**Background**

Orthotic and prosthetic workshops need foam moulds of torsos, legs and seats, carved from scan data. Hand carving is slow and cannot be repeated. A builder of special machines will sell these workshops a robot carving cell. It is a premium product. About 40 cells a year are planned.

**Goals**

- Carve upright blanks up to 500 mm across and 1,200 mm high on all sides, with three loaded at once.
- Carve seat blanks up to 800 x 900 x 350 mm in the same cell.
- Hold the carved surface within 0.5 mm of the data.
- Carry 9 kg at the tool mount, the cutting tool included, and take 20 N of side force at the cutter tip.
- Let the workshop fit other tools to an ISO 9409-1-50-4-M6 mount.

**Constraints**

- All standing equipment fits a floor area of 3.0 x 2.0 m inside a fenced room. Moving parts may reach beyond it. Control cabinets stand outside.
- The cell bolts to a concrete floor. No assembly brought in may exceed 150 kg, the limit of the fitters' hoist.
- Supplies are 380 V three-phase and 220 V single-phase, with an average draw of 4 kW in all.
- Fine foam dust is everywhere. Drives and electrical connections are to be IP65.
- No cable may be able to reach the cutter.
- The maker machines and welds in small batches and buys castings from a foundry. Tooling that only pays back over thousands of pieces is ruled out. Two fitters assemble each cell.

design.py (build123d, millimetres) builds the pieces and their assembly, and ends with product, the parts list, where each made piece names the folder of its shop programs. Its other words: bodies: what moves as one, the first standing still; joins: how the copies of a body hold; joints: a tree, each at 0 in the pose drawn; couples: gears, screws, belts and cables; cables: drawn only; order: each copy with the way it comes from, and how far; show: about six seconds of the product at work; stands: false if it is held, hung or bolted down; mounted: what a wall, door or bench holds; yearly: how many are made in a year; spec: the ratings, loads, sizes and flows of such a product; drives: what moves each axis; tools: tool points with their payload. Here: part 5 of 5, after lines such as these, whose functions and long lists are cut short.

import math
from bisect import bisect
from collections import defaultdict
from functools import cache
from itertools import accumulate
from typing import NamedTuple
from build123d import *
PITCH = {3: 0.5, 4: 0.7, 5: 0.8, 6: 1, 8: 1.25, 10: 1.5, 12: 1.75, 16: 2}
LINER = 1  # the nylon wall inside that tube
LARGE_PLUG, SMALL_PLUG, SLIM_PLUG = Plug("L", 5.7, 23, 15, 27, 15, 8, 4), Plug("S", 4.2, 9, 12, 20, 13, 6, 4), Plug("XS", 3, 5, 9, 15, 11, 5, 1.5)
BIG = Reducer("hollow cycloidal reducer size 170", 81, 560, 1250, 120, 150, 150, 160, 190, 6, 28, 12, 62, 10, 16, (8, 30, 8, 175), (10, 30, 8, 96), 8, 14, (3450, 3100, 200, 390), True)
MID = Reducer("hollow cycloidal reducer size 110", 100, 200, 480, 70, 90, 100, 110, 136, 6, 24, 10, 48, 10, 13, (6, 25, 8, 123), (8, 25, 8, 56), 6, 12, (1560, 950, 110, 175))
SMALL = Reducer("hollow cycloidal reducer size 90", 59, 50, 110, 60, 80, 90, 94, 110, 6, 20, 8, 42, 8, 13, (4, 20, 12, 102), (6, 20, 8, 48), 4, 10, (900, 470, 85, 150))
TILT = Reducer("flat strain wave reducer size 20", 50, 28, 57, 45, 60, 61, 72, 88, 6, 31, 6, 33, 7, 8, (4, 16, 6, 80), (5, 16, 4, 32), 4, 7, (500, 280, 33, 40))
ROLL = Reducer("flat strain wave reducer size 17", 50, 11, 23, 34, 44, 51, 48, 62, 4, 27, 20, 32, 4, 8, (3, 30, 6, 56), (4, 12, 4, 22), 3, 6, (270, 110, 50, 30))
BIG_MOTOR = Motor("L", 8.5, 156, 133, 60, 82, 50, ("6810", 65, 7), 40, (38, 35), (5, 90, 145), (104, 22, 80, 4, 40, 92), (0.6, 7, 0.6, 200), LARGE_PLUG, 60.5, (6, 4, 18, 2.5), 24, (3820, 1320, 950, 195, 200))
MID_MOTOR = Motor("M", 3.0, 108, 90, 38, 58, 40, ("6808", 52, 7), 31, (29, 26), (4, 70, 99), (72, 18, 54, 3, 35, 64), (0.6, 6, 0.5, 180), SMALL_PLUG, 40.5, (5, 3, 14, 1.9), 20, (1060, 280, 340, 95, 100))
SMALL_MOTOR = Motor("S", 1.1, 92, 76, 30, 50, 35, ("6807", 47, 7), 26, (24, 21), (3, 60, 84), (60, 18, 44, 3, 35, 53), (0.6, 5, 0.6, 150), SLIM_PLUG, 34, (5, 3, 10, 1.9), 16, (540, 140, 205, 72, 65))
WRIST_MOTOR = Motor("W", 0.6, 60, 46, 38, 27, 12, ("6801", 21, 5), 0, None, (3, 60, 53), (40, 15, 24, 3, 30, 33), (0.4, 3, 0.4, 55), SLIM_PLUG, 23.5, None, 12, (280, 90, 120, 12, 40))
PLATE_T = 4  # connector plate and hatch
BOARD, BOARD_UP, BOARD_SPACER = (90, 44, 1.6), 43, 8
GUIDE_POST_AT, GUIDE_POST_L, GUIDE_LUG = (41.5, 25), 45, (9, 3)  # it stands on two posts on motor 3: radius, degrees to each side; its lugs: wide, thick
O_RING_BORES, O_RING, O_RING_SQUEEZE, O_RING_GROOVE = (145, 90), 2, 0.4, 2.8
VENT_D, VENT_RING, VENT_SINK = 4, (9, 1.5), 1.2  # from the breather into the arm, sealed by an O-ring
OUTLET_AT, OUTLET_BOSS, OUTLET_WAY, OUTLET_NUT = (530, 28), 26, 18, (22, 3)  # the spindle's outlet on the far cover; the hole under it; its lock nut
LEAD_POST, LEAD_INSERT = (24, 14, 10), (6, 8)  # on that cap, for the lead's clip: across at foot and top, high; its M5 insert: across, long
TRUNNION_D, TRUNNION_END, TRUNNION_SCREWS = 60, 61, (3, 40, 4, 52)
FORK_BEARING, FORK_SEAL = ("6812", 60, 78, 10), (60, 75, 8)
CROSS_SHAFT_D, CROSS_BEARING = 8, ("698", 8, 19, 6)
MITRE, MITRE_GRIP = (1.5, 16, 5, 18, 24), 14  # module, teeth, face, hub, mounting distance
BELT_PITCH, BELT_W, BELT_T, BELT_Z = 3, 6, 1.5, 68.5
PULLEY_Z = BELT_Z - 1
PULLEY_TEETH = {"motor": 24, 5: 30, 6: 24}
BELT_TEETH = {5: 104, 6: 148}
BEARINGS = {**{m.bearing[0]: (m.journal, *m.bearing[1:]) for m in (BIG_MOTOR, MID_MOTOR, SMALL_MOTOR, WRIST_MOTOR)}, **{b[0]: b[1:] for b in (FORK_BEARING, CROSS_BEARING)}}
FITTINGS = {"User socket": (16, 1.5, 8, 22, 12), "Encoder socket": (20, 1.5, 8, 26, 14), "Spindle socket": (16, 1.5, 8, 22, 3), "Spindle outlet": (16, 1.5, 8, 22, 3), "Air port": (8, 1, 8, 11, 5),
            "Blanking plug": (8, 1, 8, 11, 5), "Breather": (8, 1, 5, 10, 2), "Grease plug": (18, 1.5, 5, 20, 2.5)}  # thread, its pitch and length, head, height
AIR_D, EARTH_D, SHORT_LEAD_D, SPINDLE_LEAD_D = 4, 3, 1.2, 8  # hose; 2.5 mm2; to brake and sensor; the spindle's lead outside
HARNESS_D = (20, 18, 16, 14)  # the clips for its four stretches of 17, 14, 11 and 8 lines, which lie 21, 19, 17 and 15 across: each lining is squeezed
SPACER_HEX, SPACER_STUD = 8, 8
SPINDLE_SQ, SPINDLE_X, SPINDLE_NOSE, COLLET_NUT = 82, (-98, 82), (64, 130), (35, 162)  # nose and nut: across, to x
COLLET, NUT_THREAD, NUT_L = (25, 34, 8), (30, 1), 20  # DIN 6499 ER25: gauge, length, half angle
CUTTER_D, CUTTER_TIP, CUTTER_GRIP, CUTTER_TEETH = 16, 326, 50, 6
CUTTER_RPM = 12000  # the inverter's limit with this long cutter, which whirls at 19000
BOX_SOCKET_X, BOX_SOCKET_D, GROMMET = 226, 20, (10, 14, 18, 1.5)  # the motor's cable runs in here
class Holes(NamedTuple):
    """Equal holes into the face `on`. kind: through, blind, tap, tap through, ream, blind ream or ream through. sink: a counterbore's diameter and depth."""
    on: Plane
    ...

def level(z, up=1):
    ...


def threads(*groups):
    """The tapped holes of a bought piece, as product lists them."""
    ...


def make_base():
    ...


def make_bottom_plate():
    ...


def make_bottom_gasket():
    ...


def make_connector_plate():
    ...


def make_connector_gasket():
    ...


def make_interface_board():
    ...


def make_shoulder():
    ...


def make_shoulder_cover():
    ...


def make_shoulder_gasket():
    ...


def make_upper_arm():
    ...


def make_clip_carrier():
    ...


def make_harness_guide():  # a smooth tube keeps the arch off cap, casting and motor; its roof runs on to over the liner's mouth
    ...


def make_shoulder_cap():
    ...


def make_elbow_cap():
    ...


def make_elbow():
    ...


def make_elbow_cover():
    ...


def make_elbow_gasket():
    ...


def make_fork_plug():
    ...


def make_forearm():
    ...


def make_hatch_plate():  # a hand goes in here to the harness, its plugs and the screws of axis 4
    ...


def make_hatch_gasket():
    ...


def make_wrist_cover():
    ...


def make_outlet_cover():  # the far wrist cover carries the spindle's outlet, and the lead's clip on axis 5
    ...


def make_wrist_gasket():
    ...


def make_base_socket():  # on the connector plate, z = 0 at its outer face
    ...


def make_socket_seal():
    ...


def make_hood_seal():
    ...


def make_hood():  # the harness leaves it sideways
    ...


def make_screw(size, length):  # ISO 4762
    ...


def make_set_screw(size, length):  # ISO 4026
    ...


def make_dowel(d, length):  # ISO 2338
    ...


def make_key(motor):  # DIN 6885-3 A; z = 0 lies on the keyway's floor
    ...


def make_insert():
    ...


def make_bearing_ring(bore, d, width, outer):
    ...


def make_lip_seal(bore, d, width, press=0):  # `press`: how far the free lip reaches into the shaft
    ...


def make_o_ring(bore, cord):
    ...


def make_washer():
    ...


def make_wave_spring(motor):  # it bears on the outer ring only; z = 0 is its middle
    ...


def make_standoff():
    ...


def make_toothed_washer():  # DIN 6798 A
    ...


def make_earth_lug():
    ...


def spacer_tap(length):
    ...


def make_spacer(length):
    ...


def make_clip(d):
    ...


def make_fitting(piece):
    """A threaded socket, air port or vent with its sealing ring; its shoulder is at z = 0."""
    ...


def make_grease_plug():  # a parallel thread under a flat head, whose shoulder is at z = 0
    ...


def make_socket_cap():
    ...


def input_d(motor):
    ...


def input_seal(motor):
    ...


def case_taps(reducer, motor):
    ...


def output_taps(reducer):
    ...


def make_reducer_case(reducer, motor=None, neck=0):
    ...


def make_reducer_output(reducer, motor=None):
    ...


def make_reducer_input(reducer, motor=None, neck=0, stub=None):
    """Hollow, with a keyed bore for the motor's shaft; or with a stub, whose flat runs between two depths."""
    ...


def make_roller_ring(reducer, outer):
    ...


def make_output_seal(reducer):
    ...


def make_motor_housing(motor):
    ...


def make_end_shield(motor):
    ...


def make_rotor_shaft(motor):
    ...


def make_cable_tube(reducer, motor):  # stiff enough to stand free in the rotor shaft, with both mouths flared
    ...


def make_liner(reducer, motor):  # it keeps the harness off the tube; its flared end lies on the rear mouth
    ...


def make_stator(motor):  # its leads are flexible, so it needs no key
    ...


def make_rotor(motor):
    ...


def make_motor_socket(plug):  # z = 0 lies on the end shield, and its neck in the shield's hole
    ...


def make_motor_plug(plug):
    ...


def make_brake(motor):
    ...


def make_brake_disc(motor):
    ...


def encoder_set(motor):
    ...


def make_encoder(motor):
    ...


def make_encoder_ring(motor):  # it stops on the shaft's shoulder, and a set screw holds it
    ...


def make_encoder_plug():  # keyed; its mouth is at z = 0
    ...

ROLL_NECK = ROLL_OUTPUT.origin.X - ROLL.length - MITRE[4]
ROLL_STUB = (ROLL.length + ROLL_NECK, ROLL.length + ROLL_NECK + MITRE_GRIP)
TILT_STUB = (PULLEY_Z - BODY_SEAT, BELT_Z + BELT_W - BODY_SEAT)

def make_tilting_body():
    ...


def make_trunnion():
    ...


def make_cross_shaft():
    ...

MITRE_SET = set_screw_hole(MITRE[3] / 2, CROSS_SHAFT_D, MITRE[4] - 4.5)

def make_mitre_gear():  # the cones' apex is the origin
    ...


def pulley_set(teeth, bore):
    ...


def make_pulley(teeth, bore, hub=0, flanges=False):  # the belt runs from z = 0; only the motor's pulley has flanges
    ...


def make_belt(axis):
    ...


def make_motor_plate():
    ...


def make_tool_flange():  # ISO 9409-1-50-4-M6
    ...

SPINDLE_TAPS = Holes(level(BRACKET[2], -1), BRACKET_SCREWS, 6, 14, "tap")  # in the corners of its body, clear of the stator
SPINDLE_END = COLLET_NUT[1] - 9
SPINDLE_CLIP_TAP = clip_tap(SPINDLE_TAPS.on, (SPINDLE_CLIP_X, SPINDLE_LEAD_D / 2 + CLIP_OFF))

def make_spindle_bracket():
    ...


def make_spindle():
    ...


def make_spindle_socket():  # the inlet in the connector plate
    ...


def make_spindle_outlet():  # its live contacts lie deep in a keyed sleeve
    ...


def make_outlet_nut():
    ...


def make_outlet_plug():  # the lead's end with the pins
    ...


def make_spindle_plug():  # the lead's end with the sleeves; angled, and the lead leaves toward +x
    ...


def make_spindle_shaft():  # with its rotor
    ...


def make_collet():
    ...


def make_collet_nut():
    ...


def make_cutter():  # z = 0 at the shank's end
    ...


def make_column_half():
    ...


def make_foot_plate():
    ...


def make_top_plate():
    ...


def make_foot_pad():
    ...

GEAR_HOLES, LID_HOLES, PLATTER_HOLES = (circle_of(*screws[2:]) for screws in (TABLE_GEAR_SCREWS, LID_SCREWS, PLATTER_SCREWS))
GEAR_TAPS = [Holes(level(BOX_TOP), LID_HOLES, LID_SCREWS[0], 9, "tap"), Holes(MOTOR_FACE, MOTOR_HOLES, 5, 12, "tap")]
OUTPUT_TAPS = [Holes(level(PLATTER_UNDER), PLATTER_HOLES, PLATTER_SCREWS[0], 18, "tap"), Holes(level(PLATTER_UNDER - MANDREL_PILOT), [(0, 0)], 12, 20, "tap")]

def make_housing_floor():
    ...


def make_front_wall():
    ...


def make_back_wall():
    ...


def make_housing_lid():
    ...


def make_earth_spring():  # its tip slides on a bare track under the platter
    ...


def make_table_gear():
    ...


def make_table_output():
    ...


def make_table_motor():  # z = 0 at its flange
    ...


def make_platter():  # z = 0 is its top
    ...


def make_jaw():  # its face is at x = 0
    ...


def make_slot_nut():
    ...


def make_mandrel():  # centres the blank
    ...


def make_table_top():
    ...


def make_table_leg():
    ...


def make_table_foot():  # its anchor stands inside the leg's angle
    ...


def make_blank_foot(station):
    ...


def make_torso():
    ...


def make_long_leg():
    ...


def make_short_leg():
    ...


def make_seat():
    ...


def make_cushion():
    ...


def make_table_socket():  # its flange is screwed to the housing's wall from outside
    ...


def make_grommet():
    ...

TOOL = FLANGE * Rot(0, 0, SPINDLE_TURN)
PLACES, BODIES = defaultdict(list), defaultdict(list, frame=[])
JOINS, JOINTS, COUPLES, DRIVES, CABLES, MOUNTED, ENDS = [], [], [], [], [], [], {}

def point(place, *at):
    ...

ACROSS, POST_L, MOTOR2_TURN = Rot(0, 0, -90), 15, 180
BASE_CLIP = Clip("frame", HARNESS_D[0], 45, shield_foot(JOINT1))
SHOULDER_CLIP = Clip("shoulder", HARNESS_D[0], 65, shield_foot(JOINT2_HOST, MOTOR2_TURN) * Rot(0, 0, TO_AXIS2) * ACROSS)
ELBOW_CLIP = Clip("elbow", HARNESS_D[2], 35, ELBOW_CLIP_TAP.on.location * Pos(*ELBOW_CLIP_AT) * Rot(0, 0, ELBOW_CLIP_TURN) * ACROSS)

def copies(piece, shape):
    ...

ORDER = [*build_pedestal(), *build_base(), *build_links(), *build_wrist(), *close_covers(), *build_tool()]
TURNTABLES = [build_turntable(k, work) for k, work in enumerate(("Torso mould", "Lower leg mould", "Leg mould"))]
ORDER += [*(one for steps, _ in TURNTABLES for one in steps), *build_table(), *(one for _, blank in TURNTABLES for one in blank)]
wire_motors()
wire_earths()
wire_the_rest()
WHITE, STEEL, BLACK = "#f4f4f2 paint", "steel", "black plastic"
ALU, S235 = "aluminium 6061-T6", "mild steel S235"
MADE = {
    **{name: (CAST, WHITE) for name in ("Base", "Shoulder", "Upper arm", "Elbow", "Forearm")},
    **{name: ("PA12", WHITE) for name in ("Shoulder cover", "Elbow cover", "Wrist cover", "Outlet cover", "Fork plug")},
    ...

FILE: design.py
SHOW = [((-0.5, 6, -4, 0, -2, 0.5), {"turntable 2": 180}, 1.2), ((-3.5, -42, 26, 0, 16, 3.5), {"turntable 3": 90}, 0.6), ((-17, -24.5, -7, 16, 22.5, -144), {"turntable 3": 180}, 0.6),
        ((-15, 0, -24.5, -2.5, 27, -160), {"turntable 1": 180}, 1.2), ((-22, -51, -3, 47, 30, -124), {}, 0.5), ((-146, -62, 14, 49, -52, -156), {}, 0.9),
        ((-145.5, -48, 21, 36.5, -69.5, -174.5), {}, 0.4), ((-161.5, -51.5, 27.5, 16.5, -67.5, -188), {}, 0.8)]


def bought(name, finish, material, grams, *taps, **more):
    return {"bought": name, "finish": finish, "material": material, "grams": round(grams, 1), **({"threads": threads(*taps)} if taps else {}), **more}


def fitting(piece, name, finish, material, grams):
    size, pitch, length = FITTINGS[piece][:3]
    return bought(name, finish, material, grams, threads=[{"male": True, "d": size, "pitch": pitch, "from": [0, 0, 0], "to": [0, 0, -length]}])


def pieces():
    out = {name: {"folder": name.lower().replace(" ", "_"), "material": material, "finish": finish} for name, (material, finish) in MADE.items()}
    out["Mandrel"]["threads"] = [{"male": True, "d": 12, "pitch": PITCH[12], "from": [0, 0, -4], "to": [0, 0, -17]}]
    for name in PLACES:
        kind, _, size = name.rpartition(" ")
        if kind in ("Screw", "Set screw", "Dowel"):
            out[name] = {"bought": {"Screw": "ISO4762", "Set screw": "ISO4026", "Dowel": "ISO2338"}[kind] + " " + size}
    for number, (bore, d, width) in BEARINGS.items():
        for part, share in (("inner", 600), ("outer", 350)):
            out[f"Bearing {number} {part} ring"] = {"bought": f"BEARING {number}"} if d < 30 else bought(f"ball bearing {number}-2RS {bore}x{d}x{width}", STEEL, "bearing steel 100Cr6", (d * d - bore * bore) * width / share)
    for size, reducer, motor in (("L", BIG, BIG_MOTOR), ("M", MID, MID_MOTOR), ("S", SMALL, SMALL_MOTOR), ("5", TILT, None), ("6", ROLL, None)):
        name, (case, output, shaft, race) = f"{reducer.name}, {reducer.ratio}:1, {reducer.rated} N m, sealed, with crossed roller bearing", reducer.grams
        out[f"Reducer {size} case"] = bought(name, STEEL if reducer is ROLL else "blackened steel", "alloy steel 42CrMo4", case, *case_taps(reducer, motor))
        out[f"Reducer {size} output"] = bought(name, STEEL, "alloy steel 42CrMo4", output, output_taps(reducer))
        out[f"Reducer {size} input"] = bought(name, STEEL, "alloy steel 42CrMo4", shaft)
        for part in ("inner", "outer"):
            out[f"Crossed roller {size} {part} ring"] = bought(name, STEEL, "bearing steel 100Cr6", race)
        out[f"Output seal {size}"] = bought(f"radial shaft seal {reducer.out_d}x{reducer.seal_d}x{reducer.seal_w} FKM", "brown rubber", "rubber FKM", reducer.seal_d ** 2 / 500)
        if motor:
            out[f"Input seal {size}"] = bought(name, "brown rubber", "rubber FKM", input_d(motor) / 10)
            out[f"Key {size}"] = bought("parallel key DIN 6885-3 A {}x{}x{}".format(*motor.key), STEEL, "steel C45", math.prod(motor.key[:3]) / 137)
            bore, length = motor.tube[1], reducer.length + motor.length
            out[f"Tube liner {size}"] = bought(f"nylon tube {bore}x{bore - 2 * LINER}, cut to length and flared at one end", "white plastic", "PA12", bore * length / 320)
    for motor in (BIG_MOTOR, MID_MOTOR, SMALL_MOTOR, WRIST_MOTOR):
        size, (stator, rotor, brake, disc, encoder) = motor.name, motor.grams
        kit = f"frameless servo motor {motor.stator_d}x{motor.stator_l}, 560 V, {motor.torque} N m, with temperature sensor"
        spring_brake, ring_encoder = f"spring-applied holding brake 24 V, {round(1.3 * motor.torque, 1)} N m", f"multi-turn absolute ring encoder, 19 bit, 5 V, RS-485, with temperature input"
        out[f"Stator {size}"], out[f"Rotor {size}"] = bought(kit, "copper", "copper", stator), bought(kit, "blackened steel", "steel C45", rotor)
        out[f"Brake {size}"], out[f"Brake disc {size}"] = bought(spring_brake, "zinc steel", "steel C45", brake), bought(spring_brake, "blackened steel", "steel C45", disc)
        out[f"Encoder {size}"], out[f"Encoder ring {size}"] = bought(ring_encoder, "aluminium", ALU, 0.6 * encoder), bought(ring_encoder, STEEL, "stainless steel 304", 0.4 * encoder, encoder_set(motor))
        out[f"Wave spring {size}"] = bought("wave spring washer {0} thick, {1} waves, {3} N".format(*motor.spring), "blackened steel", "spring steel", motor.bearing[1] * motor.spring[0] / 24, flexible=True)
    for plug in (LARGE_PLUG, SMALL_PLUG, SLIM_PLUG):
        rating = f"8 poles, pitch {plug.pitch}, 600 V {plug.amps} A"
        out[f"Motor socket {plug.name}"], out[f"Motor plug {plug.name}"] = (bought(f"keyed motor and brake {half}, {rating}", "orange plastic", "PA6-GF30 V0", plug.pitch) for half in ("socket", "plug"))
    for d in (*HARNESS_D, SPINDLE_LEAD_D):
        out[f"Clip {d}"] = bought(f"rubber-lined P-clip DIN 3016 for {d} mm", "zinc steel", "steel DC01", 4 + d / 3)
    for length in (POST_L, ELBOW_CLIP.spacer, BASE_CLIP.spacer, SHOULDER_CLIP.spacer, GUIDE_POST_L):
        spacer = out[f"Spacer M5x{length}"] = bought(f"hexagon spacer with M5 stud and M5 hole, {length} long", "zinc steel", "free-cutting steel 11SMnPb30", 0.42 * length, spacer_tap(length))
        spacer["threads"].append({"male": True, "d": 5, "pitch": PITCH[5], "from": [0, 0, 0], "to": [0, 0, -SPACER_STUD]})
    for axis in (5, 6):
        out[f"Belt {axis}"] = bought(f"toothed belt {BELT_TEETH[axis] * BELT_PITCH}-3GT-{BELT_W}", "black rubber", "rubber CR", BELT_TEETH[axis] / 18)
    for piece, teeth, bore in (("Pulley 5", PULLEY_TEETH[5], CROSS_SHAFT_D), ("Pulley 6", PULLEY_TEETH[6], CROSS_SHAFT_D), ("Motor pulley", PULLEY_TEETH["motor"], WRIST_MOTOR.end_d)):
        out[piece] = bought(f"timing pulley 3GT, {teeth} teeth, D-shaped bore {bore}", "aluminium", ALU, teeth ** 2 / 85, pulley_set(teeth, bore))
    for name, bore, cord in (("Shoulder", O_RING_BORES[0], O_RING), ("Elbow", O_RING_BORES[1], O_RING), ("Vent", *VENT_RING)):
        out[f"{name} O-ring"] = {"bought": f"ORING {bore}x{cord}"}
    nose_thread, power = dict(zip(("d", "pitch"), NUT_THREAD)), "6 poles and screen clamp, 630 V 20 A"
    spindle, gear = "air-cooled spindle motor 220 V 1.5 kW, 18000 rpm, ER25, with thermal protector", "rotary table servo actuator: right-angle reducer 100:1, 560 V 750 W motor with brake and absolute encoder, IP65"
    for piece, grams, colour in (("Blank foot 1", 480, "#b39b7a"), ("Blank foot 2", 410, "#b39b7a"), ("Blank foot 3", 400, "#b39b7a"), ("Torso mould", 1970, "#b39b7a"), ("Leg mould", 360, "#b39b7a"), ("Lower leg mould", 120, "#b39b7a"), ("Seat mould", 820, "#8a7577"), ("Cushion mould", 690, "#8a7577")):
        out[piece] = bought(f"workpiece of polyurethane foam: {piece.lower()}", f"{colour} plastic", "foam", grams, prop=True)
    return out | {
        "Standoff": {"bought": f"STANDOFF M3x{PLATE_T + BOARD_SPACER}"},
        "Washer": {"bought": "ISO7089 M4"},
        "Insert": {"bought": f"INSERT M5x{LEAD_INSERT[1]}"},
        "Grease plug": fitting("Grease plug", "flat-head blanking plug M{}x{}, thread {} long, head {}x{} with hexagon socket".format(*FITTINGS["Grease plug"]), "zinc steel", "free-cutting steel 11SMnPb30", 14),
        "Earth spring": bought("earthing contact spring for shafts, with silver-graphite tip", "stainless steel", "spring steel", 0.7, flexible=True),
        "Toothed washer": bought("toothed lock washer DIN 6798 A 4.3", "zinc steel", "spring steel", 0.2),
        "Earth lug": bought("upright earth ring lug M4, 2.5 mm2", "nickel", "copper", 1),
        "Base socket": bought("modular panel socket size 16 B, 830 V: 6 poles of 40 A, 12 of 16 A, 8 of 10 A, and a bar for earths and screens", "#dcdcd8 paint", "aluminium A380", 260),
        "Socket seal": bought("flange gasket size 16 B", "black rubber", "rubber NBR", 2),
        "Hood seal": bought("profile gasket size 16 B", "black rubber", "rubber NBR", 4),
        "Connector hood": bought("modular plug size 16 B, 830 V 40 A, with side-entry hood", WHITE, "aluminium A380", 420),
        "Encoder plug": bought("keyed round encoder plug, 5 poles, 30 V", "green plastic", "PA6-GF30 V0", 2),
        "Mitre gear": bought(f"hardened mitre gear, module {MITRE[0]}, {MITRE[1]} teeth, D-shaped bore", STEEL, "case-hardening steel 16MnCr5", 26, MITRE_SET),
        "Trunnion seal": bought("radial shaft seal {}x{}x{} FKM".format(*FORK_SEAL), "brown rubber", "rubber FKM", 11),
        "Breather": fitting("Breather", "pressure-balance vent M8x1", BLACK, "PA6", 1),
        "User socket": fitting("User socket", "sealed round panel socket M16x1.5 with rear plug, 12 poles and screen clamp, 24 V", "nickel", "brass C360", 24),
        "Socket cap": bought("push-on dust cap", "white plastic", "TPE", 2),
        "Encoder socket": fitting("Encoder socket", "sealed round panel socket M20x1.5 with rear plug, 17 poles and screen clamp, 24 V", "nickel", "brass C360", 40),
        "Spindle socket": fitting("Spindle socket", f"sealed power panel socket M16x1.5 with pins and rear plug, {power}, inlet of the spindle's 220 V supply", "nickel", "brass C360", 35),
        "Spindle outlet": fitting("Spindle outlet", f"sealed power panel socket M16x1.5 with finger-safe sleeves and rear plug, {power}", "nickel", "brass C360", 35),
        "Outlet nut": bought("lock nut M16x1.5 for panel sockets", "nickel", "brass C360", 5, Holes(level(OUTLET_NUT[1]), [(0, 0)], FITTINGS["Spindle outlet"][0], OUTLET_NUT[1], fine=FITTINGS["Spindle outlet"][1])),
        "Outlet plug": bought(f"sealed angled power plug with pins, keyed and locked, {power}", BLACK, "PA6-GF30 V0", 20),
        "Air port": fitting("Air port", "self-sealing air coupling M8x1, with a push-in fitting behind", "dark grey paint", "brass C360", 5),
        "Blanking plug": fitting("Blanking plug", "blanking plug M8x1 with sealing ring", "dark grey paint", "brass C360", 5),
        "Spindle": bought(spindle, "#8e8f90 paint", ALU, 3300, SPINDLE_TAPS, SPINDLE_CLIP_TAP),
        "Spindle shaft": bought(spindle, STEEL, "alloy steel 42CrMo4", 1300, threads=[{**nose_thread, "male": True, "from": [0, 0, SPINDLE_END], "to": [0, 0, SPINDLE_END - 14]}]),
        "Collet": bought(f"spring collet clamp ER25, {CUTTER_D} mm", STEEL, "spring steel", 45),
        "Collet nut": bought("collet nut ER25 mini, M30x1", STEEL, "case-hardening steel 16MnCr5", 50, threads=[{**nose_thread, "male": False, "from": [0, 0, COLLET_NUT[1] - NUT_L], "to": [0, 0, COLLET_NUT[1] - 6]}]),
        "Spindle plug": bought(f"sealed angled power plug with finger-safe sleeves, keyed and locked, {power}", BLACK, "PA6-GF30 V0", 20),
        "Cutter": bought(f"ball-end foam cutter {CUTTER_D} mm, {CUTTER_TEETH} teeth, {CUTTER_RPM} rpm at most", STEEL, "tool steel O1", 300),
        "Table gear": bought(gear, "dark grey paint", "aluminium A356", 9000, *GEAR_TAPS),
        "Table output": bought(gear, STEEL, "alloy steel 42CrMo4", 7000, *OUTPUT_TAPS),
        "Table motor": bought(gear, "#a8999a paint", ALU, 3400),
        "Grommet": bought(f"cable grommet {GROMMET[0]}x{GROMMET[1]}", "black rubber", "rubber EPDM", 1),
        "Table socket": bought("hybrid servo flange socket M23 with sealed cable entry, IP67, 630 V 20 A", "nickel", "brass C360", 70),
    }


if __name__ == "__main__":
    assembly = Compound(children=[
        *copies("Foot plate", make_foot_plate()),  # Foot plate
        *copies("Column half", make_column_half()),  # Column half
        *copies("Top plate", make_top_plate()),  # Top plate
        *copies("Foot pad", make_foot_pad()),  # Foot pad
        *copies("Shoulder", make_shoulder()),  # Shoulder
        *copies("Base", make_base()),  # Base
        *copies("Reducer L case", make_reducer_case(BIG, BIG_MOTOR)),  # Reducer L case
        *copies("Reducer L output", make_reducer_output(BIG, BIG_MOTOR)),  # Reducer L output
        *copies("Reducer L input", make_reducer_input(BIG, BIG_MOTOR)),  # Reducer L input
        *copies("Crossed roller L outer ring", make_roller_ring(BIG, True)),  # Crossed roller L outer ring
        *copies("Crossed roller L inner ring", make_roller_ring(BIG, False)),  # Crossed roller L inner ring
        *copies("Output seal L", make_output_seal(BIG)),  # Output seal L
        *copies("Input seal L", make_lip_seal(*input_seal(BIG_MOTOR))),  # Input seal L
        *copies("Grease plug", make_grease_plug()),  # Grease plug
        *copies("Cable tube L", make_cable_tube(BIG, BIG_MOTOR)),  # Cable tube L
        *copies("Tube liner L", make_liner(BIG, BIG_MOTOR)),  # Tube liner L
        *copies("Motor housing L", make_motor_housing(BIG_MOTOR)),  # Motor housing L
        *copies("Stator L", make_stator(BIG_MOTOR)),  # Stator L
        *copies("Rotor shaft L", make_rotor_shaft(BIG_MOTOR)),  # Rotor shaft L
        *copies("Key L", make_key(BIG_MOTOR)),  # Key L
        *copies("Rotor L", make_rotor(BIG_MOTOR)),  # Rotor L
        *copies("Bearing 6810 inner ring", make_bearing_ring(*BEARINGS["6810"], False)),  # Bearing 6810 inner ring
        *copies("Bearing 6810 outer ring", make_bearing_ring(*BEARINGS["6810"], True)),  # Bearing 6810 outer ring
        *copies("Wave spring L", make_wave_spring(BIG_MOTOR)),  # Wave spring L
        *copies("End shield L", make_end_shield(BIG_MOTOR)),  # End shield L
        *copies("Brake L", make_brake(BIG_MOTOR)),  # Brake L
        *copies("Brake disc L", make_brake_disc(BIG_MOTOR)),  # Brake disc L
        *copies("Encoder L", make_encoder(BIG_MOTOR)),  # Encoder L
        *copies("Encoder ring L", make_encoder_ring(BIG_MOTOR)),  # Encoder ring L
        *copies("Motor socket L", make_motor_socket(LARGE_PLUG)),  # Motor socket L
        *copies("Motor plug L", make_motor_plug(LARGE_PLUG)),  # Motor plug L
        *copies("Encoder plug", make_encoder_plug()),  # Encoder plug
        *copies("Connector plate", make_connector_plate()),  # Connector plate
        *copies("Standoff", make_standoff()),  # Standoff
        *copies("Base socket", make_base_socket()),  # Base socket
        *copies("Socket seal", make_socket_seal()),  # Socket seal
        *copies("Hood seal", make_hood_seal()),  # Hood seal
        *copies("Connector hood", make_hood()),  # Connector hood
        *copies("Toothed washer", make_toothed_washer()),  # Toothed washer
        *copies("Earth lug", make_earth_lug()),  # Earth lug
        *copies("Interface board", make_interface_board()),  # Interface board

        *copies("Connector gasket", make_connector_gasket()),  # Connector gasket
        *copies("Washer", make_washer()),  # Washer
        *copies("Bottom gasket", make_bottom_gasket()),  # Bottom gasket
        *copies("Bottom plate", make_bottom_plate()),  # Bottom plate
        *copies("Upper arm", make_upper_arm()),  # Upper arm
        *copies("Clip carrier", make_clip_carrier()),  # Clip carrier
        *copies("Harness guide", make_harness_guide()),  # Harness guide
        *copies("Reducer M case", make_reducer_case(MID, MID_MOTOR)),  # Reducer M case
        *copies("Reducer M output", make_reducer_output(MID, MID_MOTOR)),  # Reducer M output
        *copies("Reducer M input", make_reducer_input(MID, MID_MOTOR)),  # Reducer M input
        *copies("Crossed roller M outer ring", make_roller_ring(MID, True)),  # Crossed roller M outer ring
        *copies("Crossed roller M inner ring", make_roller_ring(MID, False)),  # Crossed roller M inner ring
        *copies("Output seal M", make_output_seal(MID)),  # Output seal M
        *copies("Input seal M", make_lip_seal(*input_seal(MID_MOTOR))),  # Input seal M
        *copies("Cable tube M", make_cable_tube(MID, MID_MOTOR)),  # Cable tube M
        *copies("Tube liner M", make_liner(MID, MID_MOTOR)),  # Tube liner M
        *copies("Motor housing M", make_motor_housing(MID_MOTOR)),  # Motor housing M
        *copies("Stator M", make_stator(MID_MOTOR)),  # Stator M
        *copies("Rotor shaft M", make_rotor_shaft(MID_MOTOR)),  # Rotor shaft M
        *copies("Key M", make_key(MID_MOTOR)),  # Key M
        *copies("Rotor M", make_rotor(MID_MOTOR)),  # Rotor M
        *copies("Bearing 6808 inner ring", make_bearing_ring(*BEARINGS["6808"], False)),  # Bearing 6808 inner ring
        *copies("Bearing 6808 outer ring", make_bearing_ring(*BEARINGS["6808"], True)),  # Bearing 6808 outer ring
        *copies("Wave spring M", make_wave_spring(MID_MOTOR)),  # Wave spring M
        *copies("End shield M", make_end_shield(MID_MOTOR)),  # End shield M
        *copies("Brake M", make_brake(MID_MOTOR)),  # Brake M
        *copies("Brake disc M", make_brake_disc(MID_MOTOR)),  # Brake disc M
        *copies("Encoder M", make_encoder(MID_MOTOR)),  # Encoder M
        *copies("Encoder ring M", make_encoder_ring(MID_MOTOR)),  # Encoder ring M
        *copies("Elbow", make_elbow()),  # Elbow
        *copies("Reducer S case", make_reducer_case(SMALL, SMALL_MOTOR)),  # Reducer S case
        *copies("Reducer S output", make_reducer_output(SMALL, SMALL_MOTOR)),  # Reducer S output
        *copies("Reducer S input", make_reducer_input(SMALL, SMALL_MOTOR)),  # Reducer S input
        *copies("Crossed roller S outer ring", make_roller_ring(SMALL, True)),  # Crossed roller S outer ring
        *copies("Crossed roller S inner ring", make_roller_ring(SMALL, False)),  # Crossed roller S inner ring
        *copies("Output seal S", make_output_seal(SMALL)),  # Output seal S
        *copies("Input seal S", make_lip_seal(*input_seal(SMALL_MOTOR))),  # Input seal S
        *copies("Cable tube S", make_cable_tube(SMALL, SMALL_MOTOR)),  # Cable tube S
        *copies("Tube liner S", make_liner(SMALL, SMALL_MOTOR)),  # Tube liner S
        *copies("Motor housing S", make_motor_housing(SMALL_MOTOR)),  # Motor housing S
        *copies("Stator S", make_stator(SMALL_MOTOR)),  # Stator S
        *copies("Rotor shaft S", make_rotor_shaft(SMALL_MOTOR)),  # Rotor shaft S
        *copies("Key S", make_key(SMALL_MOTOR)),  # Key S
        *copies("Rotor S", make_rotor(SMALL_MOTOR)),  # Rotor S
        *copies("Bearing 6807 inner ring", make_bearing_ring(*BEARINGS["6807"], False)),  # Bearing 6807 inner ring
        *copies("Bearing 6807 outer ring", make_bearing_ring(*BEARINGS["6807"], True)),  # Bearing 6807 outer ring
        *copies("Wave spring S", make_wave_spring(SMALL_MOTOR)),  # Wave spring S
        *copies("End shield S", make_end_shield(SMALL_MOTOR)),  # End shield S
        *copies("Brake S", make_brake(SMALL_MOTOR)),  # Brake S
        *copies("Brake disc S", make_brake_disc(SMALL_MOTOR)),  # Brake disc S
        *copies("Encoder S", make_encoder(SMALL_MOTOR)),  # Encoder S
        *copies("Encoder ring S", make_encoder_ring(SMALL_MOTOR)),  # Encoder ring S
        *copies("Motor socket S", make_motor_socket(SMALL_PLUG)),  # Motor socket S
        *copies("Motor plug S", make_motor_plug(SMALL_PLUG)),  # Motor plug S
        *copies("Motor socket XS", make_motor_socket(SLIM_PLUG)),  # Motor socket XS
        *copies("Motor plug XS", make_motor_plug(SLIM_PLUG)),  # Motor plug XS
        *copies("Forearm", make_forearm()),  # Forearm
        *copies("Fork plug", make_fork_plug()),  # Fork plug
        *copies("Reducer 5 case", make_reducer_case(TILT)),  # Reducer 5 case
        *copies("Reducer 5 output", make_reducer_output(TILT)),  # Reducer 5 output
        *copies("Reducer 5 input", make_reducer_input(TILT, stub=TILT_STUB)),  # Reducer 5 input
        *copies("Crossed roller 5 outer ring", make_roller_ring(TILT, True)),  # Crossed roller 5 outer ring
        *copies("Crossed roller 5 inner ring", make_roller_ring(TILT, False)),  # Crossed roller 5 inner ring
        *copies("Output seal 5", make_output_seal(TILT)),  # Output seal 5
        *copies("Tilting body", make_tilting_body()),  # Tilting body
        *copies("Reducer 6 case", make_reducer_case(ROLL, neck=ROLL_NECK)),  # Reducer 6 case
        *copies("Reducer 6 output", make_reducer_output(ROLL)),  # Reducer 6 output
        *copies("Reducer 6 input", make_reducer_input(ROLL, neck=ROLL_NECK, stub=ROLL_STUB)),  # Reducer 6 input
        *copies("Crossed roller 6 outer ring", make_roller_ring(ROLL, True)),  # Crossed roller 6 outer ring
        *copies("Crossed roller 6 inner ring", make_roller_ring(ROLL, False)),  # Crossed roller 6 inner ring
        *copies("Output seal 6", make_output_seal(ROLL)),  # Output seal 6
        *copies("Mitre gear", make_mitre_gear()),  # Mitre gear
        *copies("Trunnion", make_trunnion()),  # Trunnion
        *copies("Bearing 698 inner ring", make_bearing_ring(*BEARINGS["698"], False)),  # Bearing 698 inner ring
        *copies("Bearing 698 outer ring", make_bearing_ring(*BEARINGS["698"], True)),  # Bearing 698 outer ring
        *copies("Cross shaft", make_cross_shaft()),  # Cross shaft
        *copies("Trunnion seal", make_lip_seal(*FORK_SEAL)),  # Trunnion seal
        *copies("Bearing 6812 inner ring", make_bearing_ring(*BEARINGS["6812"], False)),  # Bearing 6812 inner ring
        *copies("Bearing 6812 outer ring", make_bearing_ring(*BEARINGS["6812"], True)),  # Bearing 6812 outer ring
        *copies("Pulley 5", make_pulley(PULLEY_TEETH[5], CROSS_SHAFT_D)),  # Pulley 5
        *copies("Pulley 6", make_pulley(PULLEY_TEETH[6], CROSS_SHAFT_D, PULLEY_Z - TRUNNION_END)),  # Pulley 6
        *copies("Motor plate", make_motor_plate()),  # Motor plate
        *copies("Motor housing W", make_motor_housing(WRIST_MOTOR)),  # Motor housing W
        *copies("Stator W", make_stator(WRIST_MOTOR)),  # Stator W
        *copies("Rotor shaft W", make_rotor_shaft(WRIST_MOTOR)),  # Rotor shaft W
        *copies("Rotor W", make_rotor(WRIST_MOTOR)),  # Rotor W
        *copies("Bearing 6801 inner ring", make_bearing_ring(*BEARINGS["6801"], False)),  # Bearing 6801 inner ring
        *copies("Bearing 6801 outer ring", make_bearing_ring(*BEARINGS["6801"], True)),  # Bearing 6801 outer ring
        *copies("Wave spring W", make_wave_spring(WRIST_MOTOR)),  # Wave spring W
        *copies("End shield W", make_end_shield(WRIST_MOTOR)),  # End shield W
        *copies("Brake W", make_brake(WRIST_MOTOR)),  # Brake W
        *copies("Brake disc W", make_brake_disc(WRIST_MOTOR)),  # Brake disc W
        *copies("Encoder W", make_encoder(WRIST_MOTOR)),  # Encoder W
        *copies("Encoder ring W", make_encoder_ring(WRIST_MOTOR)),  # Encoder ring W
        *copies("Motor pulley", make_pulley(PULLEY_TEETH["motor"], WRIST_MOTOR.end_d, flanges=True)),  # Motor pulley
        *copies("Belt 5", make_belt(5)),  # Belt 5
        *copies("Belt 6", make_belt(6)),  # Belt 6
        *copies("Shoulder gasket", make_shoulder_gasket()),  # Shoulder gasket
        *copies("Shoulder cover", make_shoulder_cover()),  # Shoulder cover
        *copies("Elbow gasket", make_elbow_gasket()),  # Elbow gasket
        *copies("Elbow cover", make_elbow_cover()),  # Elbow cover
        *copies("Wrist gasket", make_wrist_gasket()),  # Wrist gasket
        *copies("Wrist cover", make_wrist_cover()),  # Wrist cover
        *copies("Outlet cover", make_outlet_cover()),  # Outlet cover
        *copies("Insert", make_insert()),  # Insert
        *copies("Spindle outlet", make_spindle_outlet()),  # Spindle outlet
        *copies("Outlet nut", make_outlet_nut()),  # Outlet nut
        *copies("Outlet plug", make_outlet_plug()),  # Outlet plug
        *copies("Vent O-ring", make_o_ring(*VENT_RING)),  # Vent O-ring
        *copies("Shoulder cap", make_shoulder_cap()),  # Shoulder cap
        *copies("Shoulder O-ring", make_o_ring(O_RING_BORES[0], O_RING)),  # Shoulder O-ring
        *copies("Elbow cap", make_elbow_cap()),  # Elbow cap
        *copies("Elbow O-ring", make_o_ring(O_RING_BORES[1], O_RING)),  # Elbow O-ring
        *copies("Breather", make_fitting("Breather")),  # Breather
        *copies("User socket", make_fitting("User socket")),  # User socket
        *copies("Air port", make_fitting("Air port")),  # Air port
        *copies("Blanking plug", make_fitting("Blanking plug")),  # Blanking plug
        *copies("Encoder socket", make_fitting("Encoder socket")),  # Encoder socket
        *copies("Socket cap", make_socket_cap()),  # Socket cap
        *copies("Spindle socket", make_spindle_socket()),  # Spindle socket
        *copies("Hatch gasket", make_hatch_gasket()),  # Hatch gasket
        *copies("Hatch plate", make_hatch_plate()),  # Hatch plate
        *copies("Spacer M5x15", make_spacer(15)),  # Spacer M5x15
        *copies("Spacer M5x35", make_spacer(35)),  # Spacer M5x35
        *copies("Spacer M5x45", make_spacer(45)),  # Spacer M5x45
        *copies("Spacer M5x65", make_spacer(65)),  # Spacer M5x65
        *copies("Clip 8", make_clip(8)),  # Clip 8
        *copies("Clip 14", make_clip(14)),  # Clip 14
        *copies("Clip 16", make_clip(16)),  # Clip 16
        *copies("Clip 18", make_clip(18)),  # Clip 18
        *copies("Clip 20", make_clip(20)),  # Clip 20
        *copies("Tool flange", make_tool_flange()),  # Tool flange
        *copies("Spindle bracket", make_spindle_bracket()),  # Spindle bracket
        *copies("Spindle", make_spindle()),  # Spindle
        *copies("Spindle shaft", make_spindle_shaft()),  # Spindle shaft
        *copies("Spindle plug", make_spindle_plug()),  # Spindle plug
        *copies("Cutter", make_cutter()),  # Cutter
        *copies("Collet", make_collet()),  # Collet
        *copies("Collet nut", make_collet_nut()),  # Collet nut
        *copies("Housing floor", make_housing_floor()),  # Housing floor
        *copies("Front wall", make_front_wall()),  # Front wall
        *copies("Back wall", make_back_wall()),  # Back wall
        *copies("Table gear", make_table_gear()),  # Table gear
        *copies("Table output", make_table_output()),  # Table output
        *copies("Table motor", make_table_motor()),  # Table motor
        *copies("Table socket", make_table_socket()),  # Table socket
        *copies("Platter", make_platter()),  # Platter
        *copies("Mandrel", make_mandrel()),  # Mandrel
        *copies("Grommet", make_grommet()),  # Grommet
        *copies("Housing lid", make_housing_lid()),  # Housing lid
        *copies("Earth spring", make_earth_spring()),  # Earth spring
        *copies("Slot nut", make_slot_nut()),  # Slot nut
        *copies("Jaw", make_jaw()),  # Jaw
        *copies("Blank foot 1", make_blank_foot(0)),  # Blank foot 1
        *copies("Blank foot 2", make_blank_foot(1)),  # Blank foot 2
        *copies("Blank foot 3", make_blank_foot(2)),  # Blank foot 3
        *copies("Torso mould", make_torso()),  # Torso mould
        *copies("Lower leg mould", make_short_leg()),  # Lower leg mould
        *copies("Leg mould", make_long_leg()),  # Leg mould
        *copies("Table foot", make_table_foot()),  # Table foot
        *copies("Table leg", make_table_leg()),  # Table leg
        *copies("Table top", make_table_top()),  # Table top
        *copies("Seat mould", make_seat()),  # Seat mould
        *copies("Cushion mould", make_cushion()),  # Cushion mould
        *copies("Dowel 3x6", make_dowel(3, 6)),  # Dowel 3x6
        *copies("Dowel 4x8", make_dowel(4, 8)),  # Dowel 4x8
        *copies("Dowel 6x12", make_dowel(6, 12)),  # Dowel 6x12
        *copies("Dowel 8x16", make_dowel(8, 16)),  # Dowel 8x16
        *copies("Dowel 8x20", make_dowel(8, 20)),  # Dowel 8x20
        *copies("Screw M3x8", make_screw(3, 8)),  # Screw M3x8
        *copies("Screw M3x16", make_screw(3, 16)),  # Screw M3x16
        *copies("Screw M3x30", make_screw(3, 30)),  # Screw M3x30
        *copies("Screw M3x35", make_screw(3, 35)),  # Screw M3x35
        *copies("Screw M3x40", make_screw(3, 40)),  # Screw M3x40
        *copies("Screw M3x60", make_screw(3, 60)),  # Screw M3x60
        *copies("Screw M4x8", make_screw(4, 8)),  # Screw M4x8
        *copies("Screw M4x10", make_screw(4, 10)),  # Screw M4x10
        *copies("Screw M4x12", make_screw(4, 12)),  # Screw M4x12
        *copies("Screw M4x16", make_screw(4, 16)),  # Screw M4x16
        *copies("Screw M4x20", make_screw(4, 20)),  # Screw M4x20
        *copies("Screw M4x40", make_screw(4, 40)),  # Screw M4x40
        *copies("Screw M4x70", make_screw(4, 70)),  # Screw M4x70
        *copies("Screw M5x10", make_screw(5, 10)),  # Screw M5x10
        *copies("Screw M5x12", make_screw(5, 12)),  # Screw M5x12
        *copies("Screw M5x16", make_screw(5, 16)),  # Screw M5x16
        *copies("Screw M5x20", make_screw(5, 20)),  # Screw M5x20
        *copies("Screw M5x90", make_screw(5, 90)),  # Screw M5x90
        *copies("Screw M6x16", make_screw(6, 16)),  # Screw M6x16
        *copies("Screw M6x20", make_screw(6, 20)),  # Screw M6x20
        *copies("Screw M6x25", make_screw(6, 25)),  # Screw M6x25
        *copies("Screw M8x20", make_screw(8, 20)),  # Screw M8x20
        *copies("Screw M8x25", make_screw(8, 25)),  # Screw M8x25
        *copies("Screw M8x30", make_screw(8, 30)),  # Screw M8x30
        *copies("Screw M10x30", make_screw(10, 30)),  # Screw M10x30
        *copies("Screw M12x60", make_screw(12, 60)),  # Screw M12x60
        *copies("Set screw M3x4", make_set_screw(3, 4)),  # Set screw M3x4
        *copies("Set screw M6x8", make_set_screw(6, 8)),  # Set screw M6x8
        *copies("Set screw M16x12", make_set_screw(16, 12)),  # Set screw M16x12
    ])

product = {
    "name": "Orthotic mould carving robot cell",
    "yearly": 40,
    "pieces": pieces(),
    "bodies": dict(BODIES),
    "joins": JOINS,
    "joints": JOINTS,
    "couples": COUPLES,
    "drives": DRIVES,
    "tools": [{"on": "Tool flange-1", "at": point(TOOL), "payload_kg": 9}],  # the bare arm's rating: the spindle is 5 of these 9 kg, not a load besides
    # Amplifiers, inverter and safety board stand in cabinets of their own; all leads end at the base's sockets or a turntable's.
    # Feeds: 380 V three-phase and 220 V single-phase. Each takes 2 kW on average, and is fused at 16 A, which is 10.5 and 3.5 kVA.
    # Rails: the 560 V DC link from the 380 V feed, 10 kW for seconds; the controller plans the moves so that all axes together stay under that.
    #   24 V 10 A from the controller; 5 V 1 A from the interface board, behind its 0.5 A fuse.
    # Motors 1 to 6: one amplifier each on the DC link; their phases take 18, 18, 6.5, 4, 2.5 and 2.5 A peak. The base's socket has 40 A poles for motors 1 and 2
    #   and 16 A poles for the others; the motors' plugs bear 23, 9 and 5 A. Each orange line has three phases and earth (MOTOR_CORE) and a pair for the brake.
    # Brakes 1 to 6: one 24 V output of the safety board each, 1.0, 1.0, 0.6, 0.4, 0.3 and 0.3 A, through the 10 A poles; a red lead runs from the motor's socket to the coil.
    # Encoders 1 to 6: a black line each, with 5 V 0.1 A behind a fuse of its own, and an RS-485 pair of its own, which runs through the board and the grey line to the
    #   encoder socket, and on to that motor's amplifier; it is terminated at both ends. The winding's sensor is read by the encoder, through a white lead.
    # Spindle: the inverter is the only load of the 220 V feed, 7 A, 14 A peak. Its phases and its protector's pair run through 20 A plugs, the light grey line in the
    #   harness, and the lead from the outlet on the far wrist cover. Each half on the inverter's side has finger-safe sleeves: the cabinet's plug, the outlet, and
    #   the lead's plug on the spindle; the base's inlet, the lead's plug in the outlet, and the spindle have the pins. User socket: 24 V 2 A and inputs, grey line; air: 6 bar, blue hose.
    # Turntables: one amplifier each on the DC link, 6 A peak; power, brake and encoder share the hybrid cable to the housing's 20 A socket.
    # Screens: each lies under a jacket of its own and is bonded at both ends. A motor line's runs from the bar in the base's socket to a pole of the motor's plug.
    #   An encoder line's runs from the encoder's case, by the fifth pole of both plugs, to the board's SCREEN net, which two of the board's screws bond to the
    #   connector plate. The grey lines and the spindle's end in the screen clamps of their plugs; the feed's also takes the board's fifteenth pole.
    # Earth: a green wire of 2.5 mm2 from the base's socket to a screw of its own in each of the five castings, 0.02 ohm at most, and from each turntable's socket to
    #   its housing; a contact spring carries it on to each platter.
    # Stop buttons, door lock and enabling switch: two channels into the safety board, which takes the torque off all amplifiers and the
    #   inverter, and lets the brakes close.
    "cables": CABLES,
    "order": ORDER,
    "show": [{"move": {**{f"axis {k + 1}": turn for k, turn in enumerate(arm)}, **tables, "spindle": 1440 * (n + 1)}, "seconds": seconds} for n, (arm, tables, seconds) in enumerate(SHOW)],
    "stands": False,
    "mounted": MOUNTED,  # the floor's anchors belong to the building
    # IP65 is that of the arm and of the turntables' actuators and sockets, whose housings are only guards; the air-cooled spindle is IP54
    "spec": {"grams": 119000 + 80000 + 5000 + 3 * 52000 + 108000 + 5000, "volts": 380, "watts": 4000, "ip": 65,
             "mates": [["Tool flange-1", "PCD 50"]]},
}
